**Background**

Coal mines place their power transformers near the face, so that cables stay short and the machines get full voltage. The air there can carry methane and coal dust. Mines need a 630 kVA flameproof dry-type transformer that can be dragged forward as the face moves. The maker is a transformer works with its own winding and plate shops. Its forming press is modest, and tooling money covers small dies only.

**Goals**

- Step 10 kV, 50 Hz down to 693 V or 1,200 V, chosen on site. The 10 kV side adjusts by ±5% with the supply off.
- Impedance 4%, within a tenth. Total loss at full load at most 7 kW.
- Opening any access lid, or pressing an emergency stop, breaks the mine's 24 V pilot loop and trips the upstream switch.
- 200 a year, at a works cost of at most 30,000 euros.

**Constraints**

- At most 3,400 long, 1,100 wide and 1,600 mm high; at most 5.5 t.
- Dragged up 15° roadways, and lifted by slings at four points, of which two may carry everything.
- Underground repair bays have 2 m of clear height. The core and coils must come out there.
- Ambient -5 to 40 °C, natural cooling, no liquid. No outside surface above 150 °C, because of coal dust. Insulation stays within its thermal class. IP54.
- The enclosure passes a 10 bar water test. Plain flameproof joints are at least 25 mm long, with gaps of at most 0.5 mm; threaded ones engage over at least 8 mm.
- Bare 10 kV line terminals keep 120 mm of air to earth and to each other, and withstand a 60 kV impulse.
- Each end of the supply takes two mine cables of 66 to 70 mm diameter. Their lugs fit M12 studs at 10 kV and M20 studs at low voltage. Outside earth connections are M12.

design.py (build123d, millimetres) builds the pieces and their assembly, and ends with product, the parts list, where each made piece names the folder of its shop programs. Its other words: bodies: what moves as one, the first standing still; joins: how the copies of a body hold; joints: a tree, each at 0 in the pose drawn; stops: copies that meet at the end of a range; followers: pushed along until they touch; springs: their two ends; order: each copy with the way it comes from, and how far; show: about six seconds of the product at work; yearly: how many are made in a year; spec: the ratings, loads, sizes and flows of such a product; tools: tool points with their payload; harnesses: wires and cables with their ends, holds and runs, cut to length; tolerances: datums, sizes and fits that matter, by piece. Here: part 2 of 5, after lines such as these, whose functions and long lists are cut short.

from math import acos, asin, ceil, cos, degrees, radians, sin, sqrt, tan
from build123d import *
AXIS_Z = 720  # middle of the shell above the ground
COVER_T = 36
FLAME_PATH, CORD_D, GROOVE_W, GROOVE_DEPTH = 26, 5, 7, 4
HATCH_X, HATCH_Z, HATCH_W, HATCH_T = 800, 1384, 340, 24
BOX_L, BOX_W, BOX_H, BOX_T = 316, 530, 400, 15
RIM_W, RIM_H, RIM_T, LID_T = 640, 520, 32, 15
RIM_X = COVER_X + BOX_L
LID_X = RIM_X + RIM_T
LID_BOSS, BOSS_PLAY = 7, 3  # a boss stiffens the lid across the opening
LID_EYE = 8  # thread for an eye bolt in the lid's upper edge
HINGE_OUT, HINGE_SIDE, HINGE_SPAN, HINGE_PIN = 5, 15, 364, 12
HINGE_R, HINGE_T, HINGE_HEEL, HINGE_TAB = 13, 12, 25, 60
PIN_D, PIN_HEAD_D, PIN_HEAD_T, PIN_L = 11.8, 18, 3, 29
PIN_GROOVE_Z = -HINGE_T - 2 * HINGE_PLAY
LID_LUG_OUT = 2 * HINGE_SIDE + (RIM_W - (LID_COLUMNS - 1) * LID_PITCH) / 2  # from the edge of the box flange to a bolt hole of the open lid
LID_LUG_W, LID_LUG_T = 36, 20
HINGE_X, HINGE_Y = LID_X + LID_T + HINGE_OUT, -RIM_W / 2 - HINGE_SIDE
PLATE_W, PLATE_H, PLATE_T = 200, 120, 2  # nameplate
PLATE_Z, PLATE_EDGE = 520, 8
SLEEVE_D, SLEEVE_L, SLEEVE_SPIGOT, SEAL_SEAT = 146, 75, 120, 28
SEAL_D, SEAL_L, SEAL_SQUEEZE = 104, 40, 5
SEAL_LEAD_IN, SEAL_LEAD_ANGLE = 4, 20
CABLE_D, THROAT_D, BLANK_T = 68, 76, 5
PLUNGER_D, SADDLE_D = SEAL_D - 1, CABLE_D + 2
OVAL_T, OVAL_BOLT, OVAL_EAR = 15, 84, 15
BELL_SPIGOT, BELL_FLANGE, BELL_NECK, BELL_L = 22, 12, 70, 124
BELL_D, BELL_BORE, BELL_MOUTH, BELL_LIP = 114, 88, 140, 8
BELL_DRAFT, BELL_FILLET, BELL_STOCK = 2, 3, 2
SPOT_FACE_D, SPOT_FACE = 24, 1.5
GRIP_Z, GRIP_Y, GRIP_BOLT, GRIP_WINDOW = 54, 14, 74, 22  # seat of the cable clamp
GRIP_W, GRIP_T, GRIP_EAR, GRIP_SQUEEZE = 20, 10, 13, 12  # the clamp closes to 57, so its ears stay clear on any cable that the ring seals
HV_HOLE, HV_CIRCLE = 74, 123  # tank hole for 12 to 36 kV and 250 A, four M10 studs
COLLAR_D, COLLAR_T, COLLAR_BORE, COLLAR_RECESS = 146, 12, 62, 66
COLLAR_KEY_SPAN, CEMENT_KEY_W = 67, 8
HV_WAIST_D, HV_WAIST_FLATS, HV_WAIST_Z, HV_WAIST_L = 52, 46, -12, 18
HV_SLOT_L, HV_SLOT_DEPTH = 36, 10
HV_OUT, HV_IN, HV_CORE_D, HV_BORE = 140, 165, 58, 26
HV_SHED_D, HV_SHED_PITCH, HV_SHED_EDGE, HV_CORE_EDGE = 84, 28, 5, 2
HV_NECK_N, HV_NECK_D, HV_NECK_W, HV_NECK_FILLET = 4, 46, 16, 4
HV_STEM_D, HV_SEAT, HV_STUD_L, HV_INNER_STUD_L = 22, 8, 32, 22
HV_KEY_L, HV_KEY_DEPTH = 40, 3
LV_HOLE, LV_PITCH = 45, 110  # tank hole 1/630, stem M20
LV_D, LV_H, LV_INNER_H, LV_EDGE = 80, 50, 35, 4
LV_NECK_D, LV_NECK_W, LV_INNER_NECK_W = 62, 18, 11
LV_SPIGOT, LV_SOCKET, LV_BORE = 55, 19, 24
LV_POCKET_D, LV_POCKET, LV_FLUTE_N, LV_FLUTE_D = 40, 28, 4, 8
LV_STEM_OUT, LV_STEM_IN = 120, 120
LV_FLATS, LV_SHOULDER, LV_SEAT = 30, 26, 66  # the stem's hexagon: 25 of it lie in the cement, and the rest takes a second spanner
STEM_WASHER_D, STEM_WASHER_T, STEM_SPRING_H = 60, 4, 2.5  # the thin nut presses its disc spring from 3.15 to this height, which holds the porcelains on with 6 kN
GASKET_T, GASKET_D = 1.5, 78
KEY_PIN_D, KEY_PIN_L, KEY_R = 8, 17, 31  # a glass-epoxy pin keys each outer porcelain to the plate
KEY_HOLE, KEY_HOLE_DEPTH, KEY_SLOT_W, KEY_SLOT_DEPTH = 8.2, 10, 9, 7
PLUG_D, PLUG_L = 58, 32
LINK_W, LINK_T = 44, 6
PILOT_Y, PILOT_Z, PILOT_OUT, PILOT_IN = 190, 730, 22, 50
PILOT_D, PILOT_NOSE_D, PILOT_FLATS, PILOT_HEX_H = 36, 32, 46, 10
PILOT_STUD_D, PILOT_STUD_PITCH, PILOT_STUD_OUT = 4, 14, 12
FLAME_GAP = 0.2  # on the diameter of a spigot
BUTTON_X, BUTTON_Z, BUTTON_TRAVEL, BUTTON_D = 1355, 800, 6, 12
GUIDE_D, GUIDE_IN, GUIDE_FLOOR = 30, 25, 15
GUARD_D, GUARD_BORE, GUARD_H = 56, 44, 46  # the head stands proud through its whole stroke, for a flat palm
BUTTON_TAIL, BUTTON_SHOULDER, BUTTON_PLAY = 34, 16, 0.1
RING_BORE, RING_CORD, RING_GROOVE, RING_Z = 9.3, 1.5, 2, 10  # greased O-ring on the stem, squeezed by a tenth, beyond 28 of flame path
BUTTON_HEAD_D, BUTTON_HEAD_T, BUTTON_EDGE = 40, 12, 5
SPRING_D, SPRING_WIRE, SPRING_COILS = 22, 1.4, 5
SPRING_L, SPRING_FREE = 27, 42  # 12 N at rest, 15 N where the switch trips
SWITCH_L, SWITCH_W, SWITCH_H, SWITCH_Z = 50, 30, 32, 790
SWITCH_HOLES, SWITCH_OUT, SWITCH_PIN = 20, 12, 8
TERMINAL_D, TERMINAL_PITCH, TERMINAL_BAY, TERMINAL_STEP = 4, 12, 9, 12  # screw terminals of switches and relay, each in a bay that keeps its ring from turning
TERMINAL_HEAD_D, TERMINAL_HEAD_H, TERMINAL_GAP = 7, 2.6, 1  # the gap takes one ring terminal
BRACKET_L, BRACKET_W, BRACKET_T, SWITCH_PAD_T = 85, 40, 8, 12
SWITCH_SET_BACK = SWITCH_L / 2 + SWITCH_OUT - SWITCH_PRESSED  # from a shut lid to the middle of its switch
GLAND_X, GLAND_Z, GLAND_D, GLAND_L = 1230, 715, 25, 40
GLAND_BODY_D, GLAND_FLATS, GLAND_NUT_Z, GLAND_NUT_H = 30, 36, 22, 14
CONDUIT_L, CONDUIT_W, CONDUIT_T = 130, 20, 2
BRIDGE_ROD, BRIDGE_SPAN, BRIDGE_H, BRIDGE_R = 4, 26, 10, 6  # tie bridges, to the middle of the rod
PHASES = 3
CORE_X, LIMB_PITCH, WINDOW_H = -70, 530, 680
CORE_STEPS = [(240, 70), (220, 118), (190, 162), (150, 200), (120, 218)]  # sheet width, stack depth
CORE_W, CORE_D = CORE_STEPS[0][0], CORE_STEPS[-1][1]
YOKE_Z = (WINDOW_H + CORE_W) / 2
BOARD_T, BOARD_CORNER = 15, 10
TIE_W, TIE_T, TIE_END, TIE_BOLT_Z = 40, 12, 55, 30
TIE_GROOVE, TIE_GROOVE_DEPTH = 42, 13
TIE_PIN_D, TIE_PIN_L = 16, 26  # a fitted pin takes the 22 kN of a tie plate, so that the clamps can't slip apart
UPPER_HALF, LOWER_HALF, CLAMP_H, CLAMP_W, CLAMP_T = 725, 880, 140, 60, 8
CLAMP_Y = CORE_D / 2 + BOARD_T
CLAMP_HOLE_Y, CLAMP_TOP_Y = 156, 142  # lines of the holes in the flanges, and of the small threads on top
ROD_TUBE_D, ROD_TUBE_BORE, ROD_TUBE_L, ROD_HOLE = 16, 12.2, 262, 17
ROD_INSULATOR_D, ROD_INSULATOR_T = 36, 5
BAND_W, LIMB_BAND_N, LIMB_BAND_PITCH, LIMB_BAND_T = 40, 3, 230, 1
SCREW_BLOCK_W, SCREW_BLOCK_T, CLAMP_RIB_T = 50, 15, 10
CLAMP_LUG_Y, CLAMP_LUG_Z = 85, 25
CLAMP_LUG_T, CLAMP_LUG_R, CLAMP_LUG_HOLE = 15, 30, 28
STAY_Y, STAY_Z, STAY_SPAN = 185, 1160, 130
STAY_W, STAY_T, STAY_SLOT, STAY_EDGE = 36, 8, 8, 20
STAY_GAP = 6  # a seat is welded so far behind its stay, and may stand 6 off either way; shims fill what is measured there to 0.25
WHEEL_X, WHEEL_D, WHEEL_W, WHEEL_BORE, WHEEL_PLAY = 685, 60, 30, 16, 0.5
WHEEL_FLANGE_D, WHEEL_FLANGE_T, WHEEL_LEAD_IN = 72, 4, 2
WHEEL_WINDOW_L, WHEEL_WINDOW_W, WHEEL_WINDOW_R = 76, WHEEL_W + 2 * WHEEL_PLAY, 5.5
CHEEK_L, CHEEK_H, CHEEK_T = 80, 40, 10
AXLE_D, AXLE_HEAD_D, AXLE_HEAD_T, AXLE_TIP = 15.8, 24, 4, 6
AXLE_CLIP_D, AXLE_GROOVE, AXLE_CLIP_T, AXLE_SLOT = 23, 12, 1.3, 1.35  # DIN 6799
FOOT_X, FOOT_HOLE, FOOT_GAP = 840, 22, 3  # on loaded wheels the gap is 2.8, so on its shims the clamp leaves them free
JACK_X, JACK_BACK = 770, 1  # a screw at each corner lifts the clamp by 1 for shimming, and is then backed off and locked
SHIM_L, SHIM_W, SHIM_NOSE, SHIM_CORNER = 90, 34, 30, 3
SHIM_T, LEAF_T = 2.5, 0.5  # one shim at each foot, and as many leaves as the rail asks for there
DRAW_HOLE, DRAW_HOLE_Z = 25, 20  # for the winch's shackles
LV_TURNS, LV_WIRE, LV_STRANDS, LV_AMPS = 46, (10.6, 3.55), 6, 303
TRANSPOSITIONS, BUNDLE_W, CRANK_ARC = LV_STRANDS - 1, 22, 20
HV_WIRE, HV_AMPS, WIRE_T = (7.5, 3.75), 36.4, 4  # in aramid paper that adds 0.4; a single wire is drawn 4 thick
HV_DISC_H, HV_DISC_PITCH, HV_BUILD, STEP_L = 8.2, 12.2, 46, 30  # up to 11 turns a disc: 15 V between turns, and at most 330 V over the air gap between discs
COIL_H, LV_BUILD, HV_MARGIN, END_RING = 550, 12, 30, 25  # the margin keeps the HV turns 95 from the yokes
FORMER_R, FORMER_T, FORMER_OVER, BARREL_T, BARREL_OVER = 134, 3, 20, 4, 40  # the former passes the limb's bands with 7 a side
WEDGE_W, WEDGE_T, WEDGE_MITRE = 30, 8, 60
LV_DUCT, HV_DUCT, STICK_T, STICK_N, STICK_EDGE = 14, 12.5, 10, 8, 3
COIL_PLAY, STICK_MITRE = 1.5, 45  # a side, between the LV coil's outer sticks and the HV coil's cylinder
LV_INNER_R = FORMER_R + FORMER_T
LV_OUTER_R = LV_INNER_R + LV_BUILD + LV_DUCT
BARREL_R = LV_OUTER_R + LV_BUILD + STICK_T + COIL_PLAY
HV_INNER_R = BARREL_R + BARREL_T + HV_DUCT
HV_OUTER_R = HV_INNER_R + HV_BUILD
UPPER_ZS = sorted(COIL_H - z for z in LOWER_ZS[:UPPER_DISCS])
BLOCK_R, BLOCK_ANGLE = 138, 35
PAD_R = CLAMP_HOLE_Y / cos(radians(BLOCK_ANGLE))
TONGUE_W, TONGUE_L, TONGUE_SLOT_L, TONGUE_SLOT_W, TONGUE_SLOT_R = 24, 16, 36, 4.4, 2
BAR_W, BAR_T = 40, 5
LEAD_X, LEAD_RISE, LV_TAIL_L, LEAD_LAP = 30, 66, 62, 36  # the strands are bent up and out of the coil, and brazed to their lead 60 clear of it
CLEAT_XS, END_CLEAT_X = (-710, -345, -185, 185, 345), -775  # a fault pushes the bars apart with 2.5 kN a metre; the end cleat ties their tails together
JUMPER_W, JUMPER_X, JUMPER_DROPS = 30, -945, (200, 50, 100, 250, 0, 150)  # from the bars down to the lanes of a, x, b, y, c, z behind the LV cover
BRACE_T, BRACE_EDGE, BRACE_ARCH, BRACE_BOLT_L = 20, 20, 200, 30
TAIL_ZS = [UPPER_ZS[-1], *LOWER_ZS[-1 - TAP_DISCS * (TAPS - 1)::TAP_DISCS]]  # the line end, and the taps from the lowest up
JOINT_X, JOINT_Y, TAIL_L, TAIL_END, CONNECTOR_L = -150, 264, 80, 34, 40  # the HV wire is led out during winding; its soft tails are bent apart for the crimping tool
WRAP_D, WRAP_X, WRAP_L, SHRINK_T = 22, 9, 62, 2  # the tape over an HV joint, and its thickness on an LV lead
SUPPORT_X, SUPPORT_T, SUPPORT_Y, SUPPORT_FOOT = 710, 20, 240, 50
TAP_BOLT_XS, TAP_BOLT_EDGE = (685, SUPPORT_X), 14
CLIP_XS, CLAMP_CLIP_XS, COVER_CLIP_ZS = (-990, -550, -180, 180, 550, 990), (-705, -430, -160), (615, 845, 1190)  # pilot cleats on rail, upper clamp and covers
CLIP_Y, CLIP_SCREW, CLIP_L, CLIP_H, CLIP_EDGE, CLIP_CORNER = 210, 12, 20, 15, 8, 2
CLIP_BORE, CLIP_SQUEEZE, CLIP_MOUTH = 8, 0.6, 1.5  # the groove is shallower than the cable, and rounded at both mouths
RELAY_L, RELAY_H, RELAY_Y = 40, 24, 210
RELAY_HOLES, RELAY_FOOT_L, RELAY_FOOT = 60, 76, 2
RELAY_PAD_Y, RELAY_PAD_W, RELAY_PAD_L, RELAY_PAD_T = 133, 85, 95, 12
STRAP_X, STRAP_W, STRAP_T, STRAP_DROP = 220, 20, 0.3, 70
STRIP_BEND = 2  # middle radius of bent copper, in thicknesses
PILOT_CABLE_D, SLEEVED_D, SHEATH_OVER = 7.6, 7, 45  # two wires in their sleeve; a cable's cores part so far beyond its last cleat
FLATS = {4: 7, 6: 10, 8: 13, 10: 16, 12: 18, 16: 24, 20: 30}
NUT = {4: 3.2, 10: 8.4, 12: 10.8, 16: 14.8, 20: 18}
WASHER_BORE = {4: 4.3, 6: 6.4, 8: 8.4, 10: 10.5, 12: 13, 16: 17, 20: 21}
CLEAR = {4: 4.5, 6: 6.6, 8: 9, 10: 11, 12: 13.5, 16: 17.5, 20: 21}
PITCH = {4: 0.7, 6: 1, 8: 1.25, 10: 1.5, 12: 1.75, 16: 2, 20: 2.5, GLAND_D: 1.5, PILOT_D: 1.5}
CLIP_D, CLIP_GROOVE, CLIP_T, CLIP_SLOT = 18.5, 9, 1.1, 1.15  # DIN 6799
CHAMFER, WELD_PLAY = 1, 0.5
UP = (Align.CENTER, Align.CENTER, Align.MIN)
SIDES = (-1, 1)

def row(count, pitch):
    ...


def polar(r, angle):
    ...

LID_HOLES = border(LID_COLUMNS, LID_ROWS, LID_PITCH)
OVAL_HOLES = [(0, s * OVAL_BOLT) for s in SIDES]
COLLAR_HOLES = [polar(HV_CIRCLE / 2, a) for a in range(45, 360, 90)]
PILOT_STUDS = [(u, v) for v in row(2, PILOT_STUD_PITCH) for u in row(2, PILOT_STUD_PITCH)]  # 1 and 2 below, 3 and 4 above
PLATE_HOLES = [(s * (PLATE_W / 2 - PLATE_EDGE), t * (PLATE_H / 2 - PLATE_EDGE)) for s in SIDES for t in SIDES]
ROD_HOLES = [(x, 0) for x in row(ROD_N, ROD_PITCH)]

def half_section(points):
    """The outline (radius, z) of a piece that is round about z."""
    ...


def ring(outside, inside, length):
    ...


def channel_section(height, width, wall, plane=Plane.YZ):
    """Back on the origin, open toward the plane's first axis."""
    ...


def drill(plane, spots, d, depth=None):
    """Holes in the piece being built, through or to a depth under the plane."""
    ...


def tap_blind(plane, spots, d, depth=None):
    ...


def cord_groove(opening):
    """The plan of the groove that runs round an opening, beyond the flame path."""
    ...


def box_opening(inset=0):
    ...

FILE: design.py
def make_box_flange():
    with BuildPart() as part:
        Box(RIM_T, RIM_W, RIM_H, align=(Align.MIN, Align.CENTER, Align.CENTER))
        extrude(box_opening(), RIM_T, mode=Mode.SUBTRACT)
        extrude(Pos(RIM_T, 0, 0) * cord_groove(box_opening()), GROOVE_DEPTH, dir=(-1, 0, 0), mode=Mode.SUBTRACT)
        drill(Plane.YZ, LID_HOLES, CLEAR[12])
    return part.part


LID_TOP = Plane((LID_T / 2, 0, RIM_H / 2))


def make_box_lid():
    with BuildPart() as part:
        Box(LID_T, RIM_W, RIM_H, align=(Align.MIN, Align.CENTER, Align.CENTER))
        extrude(box_opening(BOSS_PLAY), -LID_BOSS)
        drill(Plane.YZ, LID_HOLES, CLEAR[12])
        tap_blind(LID_TOP, [(0, 0)], LID_EYE)
    return part.part


def make_hinge_arm():
    # The heel stops the lid after half a turn
    root, step = RIM_X - HINGE_X, LID_X - HINGE_X - 2
    with BuildPart() as part:
        with BuildSketch():
            Polygon((root, -HINGE_R), (-HINGE_OUT, -HINGE_HEEL), (HINGE_OUT, -HINGE_HEEL), (HINGE_OUT, 0), (0, HINGE_R - 1), (step, HINGE_SIDE), (root, HINGE_SIDE), align=None)
            Circle(HINGE_R - 1)
        extrude(amount=-HINGE_T)
        drill(Plane.XY, [(0, 0)], HINGE_PIN)
    return part.part


def make_lid_lug():
    # One of the lid's own bolts goes through the open lid into this thread, and holds it open. The lug is tacked on with the lid bolted to it
    with BuildPart() as part:
        with BuildSketch(Plane.YZ):
            Rectangle(LID_LUG_OUT, LID_LUG_W, align=(Align.MAX, Align.CENTER))
            with Locations((-LID_LUG_OUT, 0)):
                Circle(LID_LUG_W / 2)
        extrude(amount=LID_LUG_T / 2, both=True)
        drill(Plane.YZ, [(-LID_LUG_OUT, 0)], 12)
    return part.part


def make_hinge_leaf():
    with BuildPart() as part:
        with BuildSketch():
            Circle(HINGE_R)
            Polygon((-HINGE_OUT, 0), (HINGE_R, 0), (HINGE_R, HINGE_TAB / 2), (HINGE_OUT, HINGE_TAB), (-HINGE_OUT, HINGE_TAB), align=None)
        extrude(amount=HINGE_T)
        drill(Plane.XY, [(0, 0)], HINGE_PIN)
    return part.part


def clip_groove(r, top):
    return [(r, top - CLIP_SLOT), (CLIP_GROOVE / 2, top - CLIP_SLOT), (CLIP_GROOVE / 2, top), (r, top)]


def make_hinge_pin():
    r, end, head = PIN_D / 2, HINGE_T - PIN_L, HINGE_T + PIN_HEAD_T
    with BuildPart() as part:
        revolve(half_section([(0, end), (r - CHAMFER, end), (r, end + CHAMFER), *clip_groove(r, PIN_GROOVE_Z), (r, HINGE_T), (PIN_HEAD_D / 2, HINGE_T), (PIN_HEAD_D / 2, head), (0, head)]), Axis.Z)
    return part.part


def make_nameplate():
    with BuildPart() as part:
        with BuildSketch():
            RectangleRounded(PLATE_W, PLATE_H, PLATE_EDGE / 2)
        extrude(amount=PLATE_T)
        drill(Plane.XY, PLATE_HOLES, CLEAR[4])
    return part.part


# ---------------------------------------------------------------- cable entries

def oval_outline(d):
    lean = degrees(asin((d / 2 - OVAL_EAR) / OVAL_BOLT))
    (x0, y0), (x1, y1) = polar(d / 2, lean), polar(OVAL_EAR, lean)
    right = [(x1, -OVAL_BOLT - y1), (x0, -y0), (x0, y0), (x1, OVAL_BOLT + y1)]
    with BuildSketch() as outline:
        Polygon(*right, *[(-x, -y) for x, y in right], align=None)
        Circle(d / 2)
        with Locations((0, -OVAL_BOLT), (0, OVAL_BOLT)):
            Circle(OVAL_EAR)
    return outline.sketch


SLEEVE_END, SLEEVE_MOUTH = SLEEVE_L + OVAL_T, SEAL_D + 2 * SEAL_LEAD_IN * tan(radians(SEAL_LEAD_ANGLE))


def make_entry_sleeve():
    # One spigot stands in the box floor, the other carries the oval flange
    spigot, throat = SLEEVE_SPIGOT / 2, THROAT_D / 2
    outside = [(spigot - CHAMFER, -BOX_T), (spigot, CHAMFER - BOX_T), (spigot, 0), (SLEEVE_D / 2, 0), (SLEEVE_D / 2, SLEEVE_L), (spigot, SLEEVE_L), (spigot, SLEEVE_END - CHAMFER), (spigot - CHAMFER, SLEEVE_END)]
    inside = [(SLEEVE_MOUTH / 2, SLEEVE_END), (SEAL_D / 2, SLEEVE_END - SEAL_LEAD_IN), (SEAL_D / 2, SEAL_SEAT), (throat, SEAL_SEAT), (throat, SEAL_LEAD_IN - BOX_T), (throat + SEAL_LEAD_IN, -BOX_T)]
    with BuildPart() as part:
        revolve(half_section(outside + inside), Axis.Z)
    return part.part


def make_entry_flange():
    with BuildPart() as part:
        extrude(oval_outline(SLEEVE_D + 4), OVAL_T)
        Hole((SLEEVE_SPIGOT + WELD_PLAY) / 2)
        drill(Plane.XY, OVAL_HOLES, 12)
    return part.part


def make_entry_seal():
    # Drawn free, into seat and blank: the bell mouth shortens it, and it swells onto cable and bore
    return ring(SEAL_D, SADDLE_D, SEAL_L + SEAL_SQUEEZE)


def make_entry_blank():
    with BuildPart() as part:
        Cylinder(PLUNGER_D / 2, BLANK_T, align=UP)
    return part.part


def make_entry_washer():
    return ring(PLUNGER_D, THROAT_D, BLANK_T)


BELL_SEAT, BELL_REACH, BELL_OVAL_D = BELL_SPIGOT + BELL_FLANGE, OVAL_BOLT + OVAL_EAR + 1, BELL_D + 3 * BELL_FILLET


def bell_wall():
    """Spigot, flange, neck and flared mouth, with a saddle in the bore opposite the cable clamp."""
    bore, neck, lip = BELL_BORE / 2, BELL_D / 2, BELL_L - 0.75 * BELL_LIP
    root = BELL_SEAT + SPOT_FACE + (BELL_REACH - neck) * tan(radians(BELL_DRAFT))
    with BuildSketch(Plane.YZ) as section:
        with BuildLine():
            Polyline((bore, BELL_NECK), (SADDLE_D / 2, GRIP_Z + GRIP_W / 4), (SADDLE_D / 2, GRIP_Z - GRIP_W / 4), (bore, 2 * GRIP_Z - BELL_NECK), (bore, 0), (PLUNGER_D / 2, 0),
                     (PLUNGER_D / 2, BELL_SPIGOT), (BELL_REACH, BELL_SPIGOT), (BELL_REACH, BELL_SEAT + SPOT_FACE), (neck, root), (neck, BELL_NECK))
            outer = TangentArc((neck, BELL_NECK), (BELL_MOUTH / 2, lip), tangent=(0, 1))
            rim = JernArc(outer @ 1, outer % 1, BELL_LIP / 2, 150)
            TangentArc(rim @ 1, (bore, BELL_NECK), tangent=rim % 1)
        make_face()
        fillet(section.vertices().sort_by_distance((neck, root, 0))[0], BELL_FILLET)
        fillet([v for v in section.vertices() if v.X < bore + 0.1 and v.Y > 0], 2 * BELL_FILLET)
    return section.sketch


def bell_casting():
    """Parted on the XZ plane; the ears of the cable clamp stand in the cope."""
    with BuildPart() as part:
        revolve(bell_wall(), Axis.Z)
        with BuildSketch(Plane.XY.offset(BELL_SPIGOT)):
            Circle(2 * BELL_REACH)
            add(oval_outline(BELL_OVAL_D), mode=Mode.SUBTRACT)
        extrude(amount=2 * BELL_FLANGE, mode=Mode.SUBTRACT)
        root = (BELL_BORE + BELL_D) / 4 - BELL_FILLET
        with BuildSketch(Plane.ZX):
            with GridLocations(0, GRIP_BOLT + GRIP_EAR + root, 1, 2), Locations((GRIP_Z, 0)):
                RectangleRounded(GRIP_WINDOW - CHAMFER, GRIP_BOLT + GRIP_EAR - root, BELL_FILLET + CHAMFER)
        extrude(amount=GRIP_Y + BELL_STOCK, taper=BELL_DRAFT)
        fillet(part.edges(Select.NEW), BELL_FILLET)
    return part.part


def make_bell_mouth():
    with BuildPart() as part:
        add(bell_casting())
        chamfer(part.faces().sort_by(Axis.Z)[0].outer_wire().edges(), CHAMFER)
        with Locations((0, GRIP_Y, GRIP_Z)):  # window for the cable clamp
            Box(2 * BELL_D, BELL_D, GRIP_WINDOW, align=(Align.CENTER, Align.MIN, Align.CENTER), mode=Mode.SUBTRACT)
        drill(Plane.XY.offset(BELL_SEAT + BELL_FILLET), OVAL_HOLES, SPOT_FACE_D, BELL_FILLET)
        drill(Plane.XY, OVAL_HOLES, CLEAR[12])
        drill(Plane.XZ, [(s * GRIP_BOLT, GRIP_Z) for s in SIDES], 10)
    return part.part


def make_cable_clamp():
    with BuildPart() as part:
        with BuildSketch():
            Rectangle(2 * (GRIP_BOLT + GRIP_EAR), GRIP_T, align=(Align.CENTER, Align.MIN))
            with Locations((0, -GRIP_Y - GRIP_SQUEEZE)):
                Circle(CABLE_D / 2 + GRIP_T)
                Circle(CABLE_D / 2, mode=Mode.SUBTRACT)
            split(bisect_by=Plane.XZ, keep=Keep.BOTTOM)
        extrude(amount=GRIP_W / 2, both=True)
        drill(Plane.XZ, [(s * GRIP_BOLT, 0) for s in SIDES], CLEAR[10])
    return part.part


# ---------------------------------------------------------------- bushings

def make_hv_collar():
    # The step in the bore takes an explosion's thrust from the cement, and the keyways the torque of the terminal nuts
    spigot, bore, recess = (HV_HOLE - FLAME_GAP) / 2, COLLAR_BORE / 2, COLLAR_RECESS / 2
    with BuildPart() as part:
        revolve(half_section([(recess, -COVER_T), (spigot - CHAMFER, -COVER_T), (spigot, CHAMFER - COVER_T), (spigot, 0), (COLLAR_D / 2, 0), (COLLAR_D / 2, COLLAR_T),
                              (bore, COLLAR_T), (bore, 0), (recess, 0)]), Axis.Z)
        Box(COLLAR_KEY_SPAN, CEMENT_KEY_W, 2 * COVER_T, mode=Mode.SUBTRACT)
        drill(Plane.XY, COLLAR_HOLES, CLEAR[10])
    return part.part


def make_hv_porcelain():
    # A waist with two flats locks it in the collar's cement, and a slot in each end locks the stem's cement
    bore = HV_BORE / 2
    with BuildPart() as part:
        with BuildSketch(Plane.XZ) as section:
            Polygon((bore, -HV_IN), (HV_CORE_D / 2, -HV_IN), (HV_CORE_D / 2, COLLAR_T), (HV_SHED_D / 2, COLLAR_T), (HV_SHED_D / 2, HV_OUT), (bore, HV_OUT), align=None)
            with Locations(*[(HV_NECK_D / 2, middle + z) for middle in ((HV_OUT + COLLAR_T) / 2, -(HV_IN + COVER_T) / 2) for z in row(HV_NECK_N, HV_SHED_PITCH)]):
                RectangleRounded(HV_SHED_D, HV_NECK_W, HV_NECK_FILLET, align=(Align.MIN, Align.CENTER), mode=Mode.SUBTRACT)
            fillet([v for v in section.vertices() if v.X > HV_SHED_D / 2 - 0.1], HV_SHED_EDGE)
            fillet([v for v in section.vertices() if v.X > HV_CORE_D / 2 - 0.1 and v.Y < 0], HV_CORE_EDGE)
            with Locations((HV_WAIST_D / 2, HV_WAIST_Z)):
                RectangleRounded(HV_SHED_D, HV_WAIST_L, HV_CORE_EDGE, align=Align.MIN, mode=Mode.SUBTRACT)
        revolve(axis=Axis.Z)
        with BuildSketch(Plane.YZ):
            with Locations((0, HV_WAIST_Z + HV_WAIST_L / 2)), GridLocations(HV_WAIST_FLATS + HV_CORE_D, 0, 2, 1):
                RectangleRounded(HV_CORE_D, HV_WAIST_L - HV_CORE_EDGE, HV_CORE_EDGE)
        extrude(amount=HV_CORE_D, both=True, mode=Mode.SUBTRACT)
        with Locations((0, 0, -HV_IN), (0, 0, HV_OUT)):
            Box(CEMENT_KEY_W, HV_SLOT_L, 2 * HV_SLOT_DEPTH, mode=Mode.SUBTRACT)
    return part.part


def make_hv_cement():
    with BuildPart() as part:
        with Locations((0, 0, -COVER_T)):
            add(ring(COLLAR_KEY_SPAN + CHAMFER, HV_BORE + CHAMFER, COVER_T + COLLAR_T))
        add([make_hv_collar(), make_hv_porcelain()], mode=Mode.SUBTRACT)
    return part.part


def stem(d, inward, outward):
    with BuildPart() as part:
        with Locations((0, 0, -inward)):
            Cylinder(d / 2, inward + outward, align=UP)
        chamfer(part.edges().filter_by(GeomType.CIRCLE), PITCH[d])
    return part.part


def make_hv_stem():
    # Stud M12 at each end, where the lugs seat on the shoulders; the flat keys it in the cement
    with BuildPart() as part:
        add(stem(12, HV_IN + HV_SEAT + HV_INNER_STUD_L, HV_OUT + HV_SEAT + HV_STUD_L))
        with Locations((0, 0, -HV_IN - HV_SEAT)):
            Cylinder(HV_STEM_D / 2, HV_IN + HV_OUT + 2 * HV_SEAT, align=UP)
        with Locations((0, HV_STEM_D / 2, 0)):
            Box(HV_STEM_D, 2 * HV_KEY_DEPTH, HV_KEY_L, mode=Mode.SUBTRACT)
    return part.part


def make_hv_stem_cement():
    with BuildPart() as part:
        with Locations((0, 0, -HV_IN)):
            Cylinder(HV_BORE / 2, HV_IN + HV_OUT, align=UP)
        with Locations((0, 0, -HV_IN), (0, 0, HV_OUT - HV_SLOT_DEPTH)):
            Box(CEMENT_KEY_W, HV_SLOT_L, HV_SLOT_DEPTH, align=UP)
        add(make_hv_stem(), mode=Mode.SUBTRACT)
    return part.part


def lv_insulator(bore, height, neck):
    with BuildPart() as part:
        with BuildSketch(Plane.XZ) as section:
            with Locations((bore / 2, 0)):
                Rectangle((LV_D - bore) / 2, height, align=Align.MIN)
            with Locations((LV_NECK_D / 2, height / 2)):
                RectangleRounded(LV_D, neck, LV_EDGE, align=(Align.MIN, Align.CENTER), mode=Mode.SUBTRACT)
            fillet([v for v in section.vertices() if v.X > LV_D / 2 - 0.1], LV_EDGE)
        revolve(axis=Axis.Z)
    return part.part


def make_lv_inner_porcelain():
    # The outer half's spigot reaches into the socket, which centres it and lengthens the way from stem to plate
    with BuildPart() as part:
        add(lv_insulator(CLEAR[20] + 1, LV_INNER_H, LV_INNER_NECK_W))
        Cylinder(LV_HOLE / 2 + 1, LV_SOCKET, align=UP, mode=Mode.SUBTRACT)
    return part.part


def lv_stem_room():
    """The bore of the outer porcelain, with a pocket for the stem's hexagon, whose flutes lock the cement."""
    with BuildPart() as part:
        with BuildSketch(Plane.XY.offset(LV_H)):
            Circle(LV_POCKET_D / 2)
            with PolarLocations(LV_POCKET_D / 2, LV_FLUTE_N):
                Circle(LV_FLUTE_D / 2)
        extrude(amount=-LV_POCKET)
        with Locations((0, 0, -LV_SPIGOT)):
            Cylinder(LV_BORE / 2, LV_SPIGOT + LV_H, align=UP)
    return part.part


def make_lv_outer_porcelain(stock=0):
    # The spigot is a flame path, ground after firing; the slot in the foot goes over the key pin
    with BuildPart() as part:
        add(lv_insulator(LV_BORE, LV_H, LV_NECK_W))
        with BuildSketch():
            Circle((LV_HOLE - FLAME_GAP) / 2 + stock)
        extrude(amount=-LV_SPIGOT)
        add(lv_stem_room(), mode=Mode.SUBTRACT)
        with BuildSketch():
            SlotCenterPoint((0, -LV_D / 2), (0, CHAMFER - KEY_R), KEY_SLOT_W)
        extrude(amount=KEY_SLOT_DEPTH, mode=Mode.SUBTRACT)
    return part.part


def make_porcelain_gasket():
    return ring(GASKET_D, LV_HOLE + 0.5, GASKET_T)


def make_keyed_gasket():
    with BuildPart() as part:
        add(make_porcelain_gasket())
        drill(Plane.XY, [(0, -KEY_R)], CLEAR[KEY_PIN_D])
    return part.part


def make_stem_gasket():
    return ring(STEM_WASHER_D, CLEAR[20], GASKET_T)


def make_lv_key_pin():
    with BuildPart() as part:
        Cylinder(KEY_PIN_D / 2, KEY_PIN_L, align=UP)
    return part.part


def make_lv_stem():
    # Stud M20 at each end; the links seat on the hexagon
    with BuildPart() as part:
        add(stem(20, LV_STEM_IN, LV_STEM_OUT))
        extrude(Pos(0, 0, LV_SHOULDER) * hexagon(LV_FLATS), LV_SEAT - LV_SHOULDER)
    return part.part


def make_lv_stem_cement():
    # Fills the whole bore, so that no flame gap is left along the stem
    with BuildPart() as part:
        with Locations((0, 0, GASKET_T)):
            add(lv_stem_room())
        add(make_lv_stem(), mode=Mode.SUBTRACT)
    return part.part


def make_lv_link():
    with BuildPart() as part:
        with BuildSketch():
            SlotCenterToCenter(LV_PITCH, LINK_W, rotation=90)
            with Locations((0, LV_PITCH / 2)):
                Circle(CLEAR[20] / 2, mode=Mode.SUBTRACT)
            with Locations((0, -LV_PITCH / 2)):
                SlotCenterToCenter(4, CLEAR[20], rotation=90, mode=Mode.SUBTRACT)
        extrude(amount=LINK_T)
    return part.part


def make_blanking_plug():
    r = (LV_HOLE - FLAME_GAP) / 2
    with BuildPart() as part:
        revolve(half_section([(0, -PLUG_L), (r - CHAMFER, -PLUG_L), (r, CHAMFER - PLUG_L), (r, 0), (PLUG_D / 2, 0), (PLUG_D / 2, COLLAR_T), (0, COLLAR_T)]), Axis.Z)
    return part.part


# ---------------------------------------------------------------- stop button and pilot circuit

def make_button_guide():
    bore, spigot = BUTTON_D / 2, (GUIDE_D - FLAME_GAP) / 2
    with BuildPart() as part:
        revolve(half_section([(bore, -GUIDE_IN), (spigot - CHAMFER, -GUIDE_IN), (spigot, CHAMFER - GUIDE_IN), (spigot, 0), (GUARD_D / 2, 0),
                              (GUARD_D / 2, GUARD_H), (GUARD_BORE / 2, GUARD_H), (GUARD_BORE / 2, GUIDE_FLOOR), (bore + CHAMFER, GUIDE_FLOOR), (bore, GUIDE_FLOOR - CHAMFER)]), Axis.Z)
    return part.part


def make_stop_button():
    r, shoulder, head = (BUTTON_D - BUTTON_PLAY) / 2, GUIDE_FLOOR + BUTTON_TRAVEL, GUIDE_FLOOR + SPRING_L
    with BuildPart() as part:
        revolve(half_section([(0, -BUTTON_TAIL), (r - CHAMFER, -BUTTON_TAIL), (r, CHAMFER - BUTTON_TAIL), *clip_groove(r, -GUIDE_IN), (r, shoulder), (BUTTON_SHOULDER / 2, shoulder), (BUTTON_SHOULDER / 2, head),
                              (BUTTON_HEAD_D / 2, head), (BUTTON_HEAD_D / 2, head + BUTTON_HEAD_T), (0, head + BUTTON_HEAD_T)]), Axis.Z)
        fillet(part.edges().filter_by(GeomType.CIRCLE).sort_by(Axis.Z)[-1], BUTTON_EDGE)
        with BuildSketch(Plane.XY.offset(RING_Z)):
            Circle(BUTTON_D)
            Circle(RING_BORE / 2, mode=Mode.SUBTRACT)
        extrude(amount=RING_GROOVE / 2, both=True, mode=Mode.SUBTRACT)
    return part.part


def make_button_o_ring():
    with BuildPart() as part:
        Torus((RING_BORE + RING_CORD) / 2, RING_CORD / 2)
    return part.part


def make_button_spring():
    # Drawn as the room that its coils take
    return ring(SPRING_D, SPRING_D - 2 * SPRING_WIRE, SPRING_L)


SWITCH_SCREWS = [(0, s * SWITCH_HOLES / 2) for s in SIDES]
BRACKET_FRONT = BUTTON_TAIL + BUTTON_TRAVEL + SWITCH_SET_BACK - BOX_T


def make_switch_bracket():
    with BuildPart() as part:
        with Locations((BRACKET_FRONT, 0, 0)):
            Box(BRACKET_L, BRACKET_W, BRACKET_T, align=(Align.MAX, Align.CENTER, Align.MAX))
        drill(Plane.XY, SWITCH_SCREWS, 4)
    return part.part


def make_switch_pad():
    # Lies on the hatch neck, under the flange
    with BuildPart() as part:
        with Locations((SWITCH_SET_BACK - HATCH_T, 0, 0)):
            Box(BRACKET_W, BRACKET_L, SWITCH_PAD_T, align=(Align.MAX, Align.CENTER, Align.MAX))
        drill(Plane.XY, SWITCH_SCREWS, 4)
    return part.part


def terminal_pair(names, x, z):
    return {name: (x, y, z) for name, y in zip(names, row(2, TERMINAL_PITCH))}


# 13 and 14 close when the plunger is pressed, 21 and 22 open
SWITCH_TERMINALS = {**terminal_pair((13, 14), 1.5 * TERMINAL_BAY - SWITCH_L / 2, TERMINAL_STEP / 2), **terminal_pair((21, 22), (TERMINAL_BAY - SWITCH_L) / 2, -TERMINAL_STEP / 2)}
RELAY_TERMINALS = terminal_pair((1, 2), (TERMINAL_BAY - RELAY_L) / 2, RELAY_H / 2)


def screw_terminals(seats):
    """Bays in the unit being built, open upward and toward -x, each with its screw"""
    with Locations(*[Pos(seat) * Pos(TERMINAL_BAY / 2, 0, 0) for seat in seats]):
        Box(2 * TERMINAL_BAY, TERMINAL_BAY, SWITCH_H, align=(Align.MAX, Align.CENTER, Align.MIN), mode=Mode.SUBTRACT)
    with Locations(*seats):
        Cylinder(TERMINAL_D / 2, TERMINAL_GAP, align=UP)
        with Locations((0, 0, TERMINAL_GAP)):
            Cylinder(TERMINAL_HEAD_D / 2, TERMINAL_HEAD_H, align=UP)


def make_switch_case():
    with BuildPart() as part:
        Box(SWITCH_L, SWITCH_W, SWITCH_H)
        screw_terminals(SWITCH_TERMINALS.values())
        drill(Plane.XY, SWITCH_SCREWS, CLEAR[4])
        drill(Plane.YZ.offset(SWITCH_L / 2), [(0, 0)], SWITCH_PIN + 0.1, 2 * SWITCH_OUT)
    return part.part


def make_switch_plunger():
    with BuildPart() as part:
        with BuildSketch(Plane.YZ):
            Circle(SWITCH_PIN / 2)
        extrude(amount=SWITCH_OUT, both=True)
    return part.part


def make_pilot_bushing():
    nose, thread = PILOT_NOSE_D / 2, PILOT_D / 2
    with BuildPart() as part:
        revolve(half_section([(0, -PILOT_IN), (nose, -PILOT_IN), (nose, -COVER_T), (thread, -COVER_T), (thread, 0), (nose, 0), (nose, PILOT_OUT), (0, PILOT_OUT)]), Axis.Z)
        extrude(hexagon(PILOT_FLATS), PILOT_HEX_H)
        drill(Plane.XY, PILOT_STUDS, PILOT_STUD_D)
    return part.part


def make_pilot_stud():
    """Moulded into the pilot bushing, with a pair of nuts at each end that lock one ring terminal between them."""
    with BuildPart() as part:
        add(stem(PILOT_STUD_D, PILOT_IN + PILOT_STUD_OUT, PILOT_OUT + PILOT_STUD_OUT))
        for z, s in zip((-PILOT_IN, PILOT_OUT), SIDES):
            for out in (0, NUT[PILOT_STUD_D] + TERMINAL_GAP):
                extrude(Pos(0, 0, z + s * out) * hexagon(FLATS[PILOT_STUD_D]), s * NUT[PILOT_STUD_D])
    return part.part


def make_pilot_gland():
    with BuildPart() as part:
        revolve(half_section([(0, -BOX_T), (GLAND_D / 2, -BOX_T), (GLAND_D / 2, 0), (GLAND_BODY_D / 2, 0), (GLAND_BODY_D / 2, GLAND_L), (0, GLAND_L)]), Axis.Z)
        extrude(hexagon(GLAND_FLATS), PILOT_HEX_H)
        extrude(Pos(0, 0, GLAND_NUT_Z) * hexagon(GLAND_FLATS), GLAND_NUT_H)
    return part.part

def make_pilot_cleat():
    # Open underneath: it goes over a finished cable, and presses its sheath onto the steel
    with BuildPart() as part:
        with BuildSketch():
            with Locations((0, -CLIP_SCREW / 2)):
                RectangleRounded(CLIP_L, CLIP_SCREW + 2 * CLIP_EDGE, CLIP_CORNER)
        extrude(amount=CLIP_H)
        with BuildSketch(Plane.YZ):
            SlotOverall(2 * (PILOT_CABLE_D - CLIP_SQUEEZE), CLIP_BORE, rotation=90)
        extrude(amount=CLIP_L / 2, both=True, mode=Mode.SUBTRACT)
        mouths = part.edges().filter_by_position(Axis.Y, -CLIP_BORE / 2, CLIP_BORE / 2).filter_by_position(Axis.Z, 0, CLIP_H, inclusive=(False, False))
        fillet(mouths, CLIP_MOUTH)
        drill(Plane.XY, [(0, -CLIP_SCREW)], CLEAR[6])
    return part.part


def make_pilot_conduit():
    # Earthed steel between the pilot wires and the power cable, where they pass an entry
    with BuildPart() as part:
        with BuildSketch(Plane.YZ):
            RectangleRounded(CONDUIT_W, CONDUIT_W, 2 * CONDUIT_T)
            offset(amount=-CONDUIT_T, mode=Mode.SUBTRACT)
        extrude(amount=CONDUIT_L / 2, both=True)
    return part.part


def make_tie_bridge():
    # A welded staple for lashing wires to: it needs no hole in a flameproof wall
    half = BRIDGE_SPAN / 2
    with BuildPart() as part:
        with BuildLine(Plane.XZ) as line:
            FilletPolyline((-half, 0), (-half, BRIDGE_H), (half, BRIDGE_H), (half, 0), radius=BRIDGE_R)
        with BuildSketch(Plane(line.line @ 0, z_dir=line.line % 0)):
            Circle(BRIDGE_ROD / 2)
        sweep()
    return part.part


RELAY_SCREWS, RELAY_PAD_HOLES = ([(x, y) for x in row(2, RELAY_HOLES)] for y in (0, RELAY_Y - CLAMP_TOP_Y))


def make_relay_pad():
    # Holds the relay out in the air that rises from the middle coil's ducts, with no metal path to the shell
    with BuildPart() as part:
        with Locations((0, RELAY_Y - RELAY_PAD_Y, 0)):
            Box(RELAY_PAD_W, RELAY_PAD_L, RELAY_PAD_T, align=(Align.CENTER, Align.MAX, Align.MAX))
        drill(Plane.XY, RELAY_SCREWS, 6)
        drill(Plane.XY, RELAY_PAD_HOLES, CLEAR[6])
    return part.part


def make_temperature_relay():
    with BuildPart() as part:
        Box(RELAY_FOOT_L, RELAY_H, RELAY_FOOT, align=UP)
        Box(RELAY_L, RELAY_H, RELAY_H, align=UP)
        screw_terminals(RELAY_TERMINALS.values())
        drill(Plane.XY, RELAY_SCREWS, CLEAR[6])
    return part.part


# ---------------------------------------------------------------- core and clamps

def core_member(plane, outline):
    """A stack of stepped section along the plane's normal, with its ends mitred to the outline."""
    with BuildPart() as part:
        with BuildSketch(plane):
            for width, depth in CORE_STEPS:
                Rectangle(depth, width)
        extrude(amount=2 * LIMB_PITCH, both=True)
        extrude(half_section(outline), CORE_D, both=True, mode=Mode.INTERSECT)
    return part.part


def make_yoke():
    h = CORE_W / 2
    with BuildPart() as part:
        add(core_member(Plane.YZ, [(-LIMB_PITCH - h, -h), (LIMB_PITCH + h, -h), (LIMB_PITCH - h, h), (h, h), (0, 0), (-h, h), (h - LIMB_PITCH, h)]))
        drill(Plane.XZ, ROD_HOLES, ROD_HOLE)
    return part.part


def make_outer_limb():
    h = CORE_W / 2
    return core_member(Plane.YX, [(h, -YOKE_Z - h), (h, YOKE_Z + h), (-h, YOKE_Z - h), (-h, h - YOKE_Z)])


def make_centre_limb():
    h = CORE_W / 2
    return core_member(Plane.YX, [(0, -YOKE_Z), (h, h - YOKE_Z), (h, YOKE_Z - h), (0, YOKE_Z), (-h, YOKE_Z - h), (-h, h - YOKE_Z)])


def make_yoke_board():
    with BuildPart() as part:
        Box(2 * LIMB_PITCH + CORE_W, BOARD_T, CLAMP_H, align=(Align.CENTER, Align.MAX, Align.CENTER))
        with GridLocations(LIMB_PITCH, 0, PHASES, 1):
            Box(TIE_GROOVE, TIE_GROOVE_DEPTH, CLAMP_H, align=(Align.CENTER, Align.MAX, Align.CENTER), mode=Mode.SUBTRACT)
        drill(Plane.XZ, ROD_HOLES, ROD_HOLE)
    return part.part


def make_yoke_rod_tube():
    return ring(ROD_TUBE_D, ROD_TUBE_BORE, ROD_TUBE_L)


def make_yoke_rod_insulator():
    # Under the front nut: a rod is earthed at its rear end only, so that no turn closes round the sheets
    return ring(ROD_INSULATOR_D, WASHER_BORE[12], ROD_INSULATOR_T)


TIE_THREADS = [(0, s * YOKE_Z + t * TIE_BOLT_Z) for s in SIDES for t in SIDES]
TIE_PINS = [(0, s * YOKE_Z) for s in SIDES]


def make_tie_plate():
    with BuildPart() as part:
        Box(TIE_W, TIE_T, 2 * (YOKE_Z + TIE_END), align=(Align.CENTER, Align.MAX, Align.CENTER))
        drill(Plane.XZ, TIE_THREADS, 12)
        drill(Plane.XZ, TIE_PINS, TIE_PIN_D)
    return part.part


def make_tie_strip():
    # Keeps the tie plate off the sheets, so that the core is earthed by its strap alone
    with BuildPart() as part:
        Box(TIE_W, BOARD_T - TIE_T, 2 * (YOKE_Z - 1) - CLAMP_H, align=(Align.CENTER, Align.MAX, Align.CENTER))
    return part.part


def flange_holes(xs, y=CLAMP_HOLE_Y):
    return [(s * x, y - CLAMP_Y) for x in sorted({abs(x) for x in xs}) for s in SIDES]


def beside_limbs(distance):
    return [round(x + s * distance, 3) for x in row(PHASES, LIMB_PITCH) for s in SIDES]


PRESS_X = PAD_R * sin(radians(BLOCK_ANGLE))
PRESS_XS = beside_limbs(PRESS_X)
UPPER_RIB_XS = beside_limbs(PRESS_X - (SCREW_BLOCK_W + CLAMP_RIB_T) / 2)[1:-1]  # at the ends, the lugs stand in their place
CLAMP_LUG_X = LIMB_PITCH + PRESS_X - (SCREW_BLOCK_W + CLAMP_LUG_T) / 2
TIE_HOLES = [(x, s * TIE_BOLT_Z) for x in row(PHASES, LIMB_PITCH) for s in SIDES]
TIE_PIN_HOLES = [(x, 0) for x in row(PHASES, LIMB_PITCH)]
TONGUE_SLOTS = flange_holes([LIMB_PITCH / 2])
AXLE_Z = WHEEL_D / 2 - FOOT_GAP - CLAMP_H / 2
AXLE_HOLES, DRAW_HOLES = [(s * WHEEL_X, AXLE_Z) for s in SIDES], [(s * FOOT_X, DRAW_HOLE_Z) for s in SIDES]
WHEEL_WINDOWS = [(s * WHEEL_X, CLAMP_T + WHEEL_WINDOW_W / 2) for s in SIDES]
CHEEK_Y = CLAMP_T + WHEEL_WINDOW_W
BRACE_X = JUMPER_X + (BAR_T + BRACE_T) / 2
STAND_HOLES = flange_holes([SUPPORT_X, BRACE_X - CORE_X])  # for the lead support and the jumper brace
CLAMP_TOP_HOLES = flange_holes([*CLAMP_CLIP_XS, STRAP_X, RELAY_HOLES / 2], CLAMP_TOP_Y)


def yoke_clamp(half, to_coils):
    """A channel with slots for the phase barriers in the flange that faces the coils: the upper one (1) or the lower (-1)."""
    with BuildPart() as part:
        extrude(channel_section(CLAMP_H, CLAMP_W, CLAMP_T), half, both=True)
        drill(Plane.XZ, TIE_HOLES, CLEAR[12])
        drill(Plane.XZ, TIE_PIN_HOLES, TIE_PIN_D)
        drill(Plane.XZ, ROD_HOLES, ROD_HOLE)
        with BuildSketch():
            with Locations(*TONGUE_SLOTS):
                RectangleRounded(TONGUE_SLOT_W, TONGUE_SLOT_L, TONGUE_SLOT_R)
        extrude(amount=to_coils * CLAMP_H, mode=Mode.SUBTRACT)
    return part.part


def make_lower_clamp():
    with BuildPart() as part:
        add(yoke_clamp(LOWER_HALF, 1))
        drill(Plane.XZ, AXLE_HOLES, WHEEL_BORE)
        drill(Plane.XZ, DRAW_HOLES, DRAW_HOLE)
        with BuildSketch():
            with Locations(*WHEEL_WINDOWS):
                RectangleRounded(WHEEL_WINDOW_L, WHEEL_WINDOW_W, WHEEL_WINDOW_R)
        extrude(amount=-CLAMP_H, mode=Mode.SUBTRACT)
        drill(Plane.XY, flange_holes([FOOT_X]), FOOT_HOLE, CLAMP_H)
        drill(Plane.XY, flange_holes([JACK_X]), CLEAR[12], CLAMP_H)
        drill(Plane.XY.offset(CLAMP_H / 2), STAND_HOLES, CLEAR[10], CLAMP_T)
    return part.part


def make_upper_clamp():
    with BuildPart() as part:
        add(yoke_clamp(UPPER_HALF, -1))
        drill(Plane.XY, flange_holes(PRESS_XS), CLEAR[12], CLAMP_H)
        drill(Plane.XY, flange_holes(CLEAT_XS + TAP_BOLT_XS), CLEAR[10], CLAMP_H)
        drill(Plane.XY.offset(CLAMP_H / 2), CLAMP_TOP_HOLES, 6, CLAMP_T)
    return part.part


def make_wheel():
    bore, tread, flange = WHEEL_BORE / 2, WHEEL_D / 2, WHEEL_FLANGE_D / 2
    with BuildPart() as part:
        revolve(half_section([(bore, 0), (flange, 0), (flange, WHEEL_FLANGE_T - WHEEL_LEAD_IN), (tread, WHEEL_FLANGE_T), (tread, WHEEL_W - CHAMFER), (tread - CHAMFER, WHEEL_W), (bore, WHEEL_W)]), Axis.Z)
    return part.part


def make_wheel_cheek():
    # Stands on the flange beside the wheel, and carries the axle's outer end
    with BuildPart() as part:
        with Locations((0, CLAMP_H / 2 - CLAMP_T + AXLE_Z, 0)):
            Box(CHEEK_L, CHEEK_H, CHEEK_T, align=(Align.CENTER, Align.MAX, Align.MIN))
        Hole(WHEEL_BORE / 2)
    return part.part


def make_axle():
    # Greased, and put in through cheek, wheel and web
    r, groove, back, head = AXLE_D / 2, AXLE_GROOVE / 2, -WHEEL_PLAY - AXLE_SLOT, CHEEK_Y + CHEEK_T
    with BuildPart() as part:
        revolve(half_section([(0, -AXLE_TIP), (r - CHAMFER, -AXLE_TIP), (r, CHAMFER - AXLE_TIP), (r, back), (groove, back), (groove, -WHEEL_PLAY), (r, -WHEEL_PLAY),
                              (r, head), (AXLE_HEAD_D / 2, head), (AXLE_HEAD_D / 2, head + AXLE_HEAD_T), (0, head + AXLE_HEAD_T)]), Axis.Z)
    return part.part


def shim(thickness):
    """Slid in along the rail under the jacked clamp, by a tail that stands out past the clamp's end; the foot bolt then goes through it."""
    with BuildPart() as part:
        with BuildSketch():
            with Locations((-SHIM_NOSE, 0)):
                RectangleRounded(SHIM_L, SHIM_W, SHIM_CORNER, align=(Align.MIN, Align.CENTER))
        extrude(amount=thickness)
        Hole(CLEAR[16] / 2)
    return part.part


def make_foot_shim():
    return shim(SHIM_T)


def make_shim_leaf():
    return shim(LEAF_T)


def make_clamp_rib():
    # Stands between the flanges, under each coil block and beside each pressure screw
    with BuildPart() as part:
        Box(CLAMP_RIB_T, SCREW_BLOCK_W, CLAMP_H - 2 * CLAMP_T, align=(Align.CENTER, Align.MIN, Align.CENTER))
    return part.part


SCREW_BLOCK_HOLE = (0, CLAMP_HOLE_Y - CLAMP_Y - CLAMP_T)


def make_screw_block():
    with BuildPart() as part:
        Box(SCREW_BLOCK_W, SCREW_BLOCK_W, SCREW_BLOCK_T, align=(Align.CENTER, Align.MIN, Align.MIN))
        drill(Plane.XY, [SCREW_BLOCK_HOLE], 12)
    return part.part


STAY_HOLE = (STAY_Y - CLAMP_Y, STAY_Z - AXIS_Z - YOKE_Z)


def make_clamp_lug():
    # A rib in the upper clamp, with an eye for lifting core and coils, and a thread for the stay
    half = CLAMP_H / 2 - CLAMP_T
    with BuildPart() as part:
        with BuildSketch(Plane.YZ):
            Polygon((CLAMP_T, -half), (CLAMP_W, -half), (CLAMP_LUG_Y + CLAMP_LUG_R, CLAMP_LUG_Z), (CLAMP_LUG_Y, CLAMP_LUG_Z + CLAMP_LUG_R), (CLAMP_W, half), (CLAMP_T, half), align=None)
            with Locations((CLAMP_LUG_Y, CLAMP_LUG_Z)):
                Circle(CLAMP_LUG_R)
                Circle(CLAMP_LUG_HOLE / 2, mode=Mode.SUBTRACT)
        extrude(amount=CLAMP_LUG_T / 2, both=True)
        drill(Plane.YZ, [STAY_HOLE], 12)
    return part.part


def make_clamp_stay():
    # Holds the top of the core against the jolts of haulage; its slot and its swing take up the scatter of the welded shell crosswise, the shims lengthwise
    with BuildPart() as part:
        with BuildSketch(Plane.YZ):
            with Locations((STAY_SPAN / 2, 0)):
                SlotCenterToCenter(STAY_SPAN, STAY_W)
            Circle(CLEAR[12] / 2, mode=Mode.SUBTRACT)
            with Locations((STAY_SPAN, 0)):
                SlotCenterToCenter(STAY_SLOT, CLEAR[12], mode=Mode.SUBTRACT)
        extrude(amount=STAY_T / 2, both=True)
    return part.part


def make_stay_shim_pack():
    # The washers are drawn as one
    return ring(STAY_W, WASHER_BORE[12], STAY_GAP)


def make_limb_band():
    quarter = [*[(width / 2, depth / 2) for width, depth in CORE_STEPS], (TIE_W / 2, CLAMP_Y)]
    half = quarter + [(-x, y) for x, y in quarter[::-1]]
    with BuildPart() as part:
        with BuildSketch():
            eye = Polygon(*half, *[(-x, -y) for x, y in half], align=None)
            offset(amount=LIMB_BAND_T)
            add(eye, mode=Mode.SUBTRACT)
        extrude(amount=BAND_W / 2, both=True)
    return part.part


def bent_strip(path, thickness, width, cover=0):
    """A flat bar bent along a middle line (y, z), with so much cover all round."""
    with BuildPart() as part:
        with BuildLine(Plane.YZ) as line:
            FilletPolyline(*path, radius=STRIP_BEND * thickness)
        with BuildSketch(Plane(line.line @ 0, x_dir=(1, 0, 0), z_dir=line.line % 0)):
            Rectangle(width + 2 * cover, thickness + 2 * cover)
        sweep()
    return part.part


STRAP_Y = CORE_D / 2 - CLAMP_TOP_Y
STRAP_PATH = [(STRAP_Y, -STRAP_DROP), (STRAP_Y, STRAP_T / 2), (STRAP_W / 2, STRAP_T / 2)]


def make_core_earth_strap():
    # A foil that the clamp squeezes between board and outer sheet; it is drawn half into each
    with BuildPart() as part:
        add(bent_strip(STRAP_PATH, STRAP_T, STRAP_W))
        Hole(CLEAR[6] / 2)
    return part.part


# ---------------------------------------------------------------- coils and leads
# A winding is drawn as the room that its turns take; the two LV layers are one unbroken bundle of strands, drawn as two pieces

def make_coil_former():
    return ring(2 * LV_INNER_R, 2 * FORMER_R, COIL_H + 2 * FORMER_OVER)


def make_coil_wedge():
    # Driven down between limb and former once the coil stands on its blocks
    with BuildPart() as part:
        with BuildSketch(Plane.XZ):
            Polygon((0, WEDGE_T * tan(radians(WEDGE_MITRE))), (WEDGE_T, 0), (WEDGE_T, COIL_H + FORMER_OVER), (0, COIL_H + FORMER_OVER), align=None)
        extrude(amount=WEDGE_W / 2, both=True)
    return part.part


def lv_tail_path(layer):
    y, z = -(LV_INNER_R, LV_OUTER_R)[layer] - SHRINK_T - LV_BUILD / 2, LEAD_RISE + (BAR_T + LV_BUILD) / 2
    return [(y, 0), (y, z), (y - LV_TAIL_L, z)]


def crank(r, z, width, angle):
    """Adds a short arc of the bundle's height to the winding being built."""
    section = half_section([(r, z), (r + width, z), (r + width, z + BUNDLE_W), (r, z + BUNDLE_W)])
    revolve(Rot(0, 0, angle - CRANK_ARC / 2) * section, Axis.Z, CRANK_ARC)


def lv_layer(layer):
    """At each transposition, midway between two sticks, one strand rides over its neighbour and stands out into the duct."""
    r, bay = (LV_INNER_R, LV_OUTER_R)[layer], 360 / STICK_N
    with BuildPart() as part:
        add(ring(2 * (r + LV_BUILD), 2 * r, COIL_H))
        for k in range(1, TRANSPOSITIONS + 1):
            crank(r + LV_BUILD - WIRE_T, (COIL_H - BUNDLE_W) * k / LV_STRANDS, 2 * WIRE_T, bay * round(STICK_N * LV_TURNS / 2 * k / LV_STRANDS))
        add(Pos(SIDES[layer] * LEAD_X, 0, COIL_H) * bent_strip(lv_tail_path(layer), LV_BUILD, BUNDLE_W))
    return part.part


def make_lv_inner_winding():
    return lv_layer(0)


def make_lv_outer_winding():
    # At the foot the bundle climbs over the duct from the inner layer
    with BuildPart() as part:
        add(lv_layer(1))
        crank(LV_OUTER_R - LV_DUCT, 0, LV_DUCT + WIRE_T, -90)
    return part.part


def make_duct_stick():
    # Laid on during winding: on edge in the duct of the LV winding, and flat on its outside, where the mitre leads it into the cylinder
    with BuildPart() as part:
        with BuildSketch():
            RectangleRounded(STICK_T, LV_DUCT, STICK_EDGE)
        extrude(amount=COIL_H)
        split(bisect_by=Plane((-STICK_T / 2, 0, 0)).rotated((0, -STICK_MITRE, 0)))
    return part.part


def make_insulating_cylinder():
    return ring(2 * (BARREL_R + BARREL_T), 2 * BARREL_R, COIL_H + 2 * BARREL_OVER)


def wire_tail():
    """The HV wire where it is led out of a disc, and bent round the origin toward its lead."""
    with BuildPart() as part:
        add(Rot(0, 90, 0) * bent_strip([(-TAIL_L, 0), (0, 0), (0, TAIL_END)], WIRE_T, HV_DISC_H))
    return part.part


def disc_stack(zs, tails):
    """The wire steps from disc to disc, inside and outside by turns. Its tails for the leads are at the rear, and the one for the crossover at the front."""
    with BuildPart() as part:
        with BuildSketch(Plane.XZ):
            with Locations(*[(HV_INNER_R, z) for z in zs]):
                Rectangle(HV_BUILD, HV_DISC_H, align=(Align.MIN, Align.CENTER))
        revolve(axis=Axis.Z)
        with Locations(*[(0, WIRE_T - HV_OUTER_R if k % 2 else -HV_INNER_R - WIRE_T, z) for k, z in enumerate(zs[:-1])]):
            Box(STEP_L, WIRE_T, HV_DISC_PITCH, align=UP)
        tail = wire_tail()
        with Locations(*[Pos(JOINT_X, JOINT_Y, z) for z in tails], Rot(0, 0, 180) * Pos(JOINT_X, JOINT_Y, zs[0])):
            add(tail)
    return part.part


def make_hv_upper_winding():
    return disc_stack(UPPER_ZS, TAIL_ZS[:1])
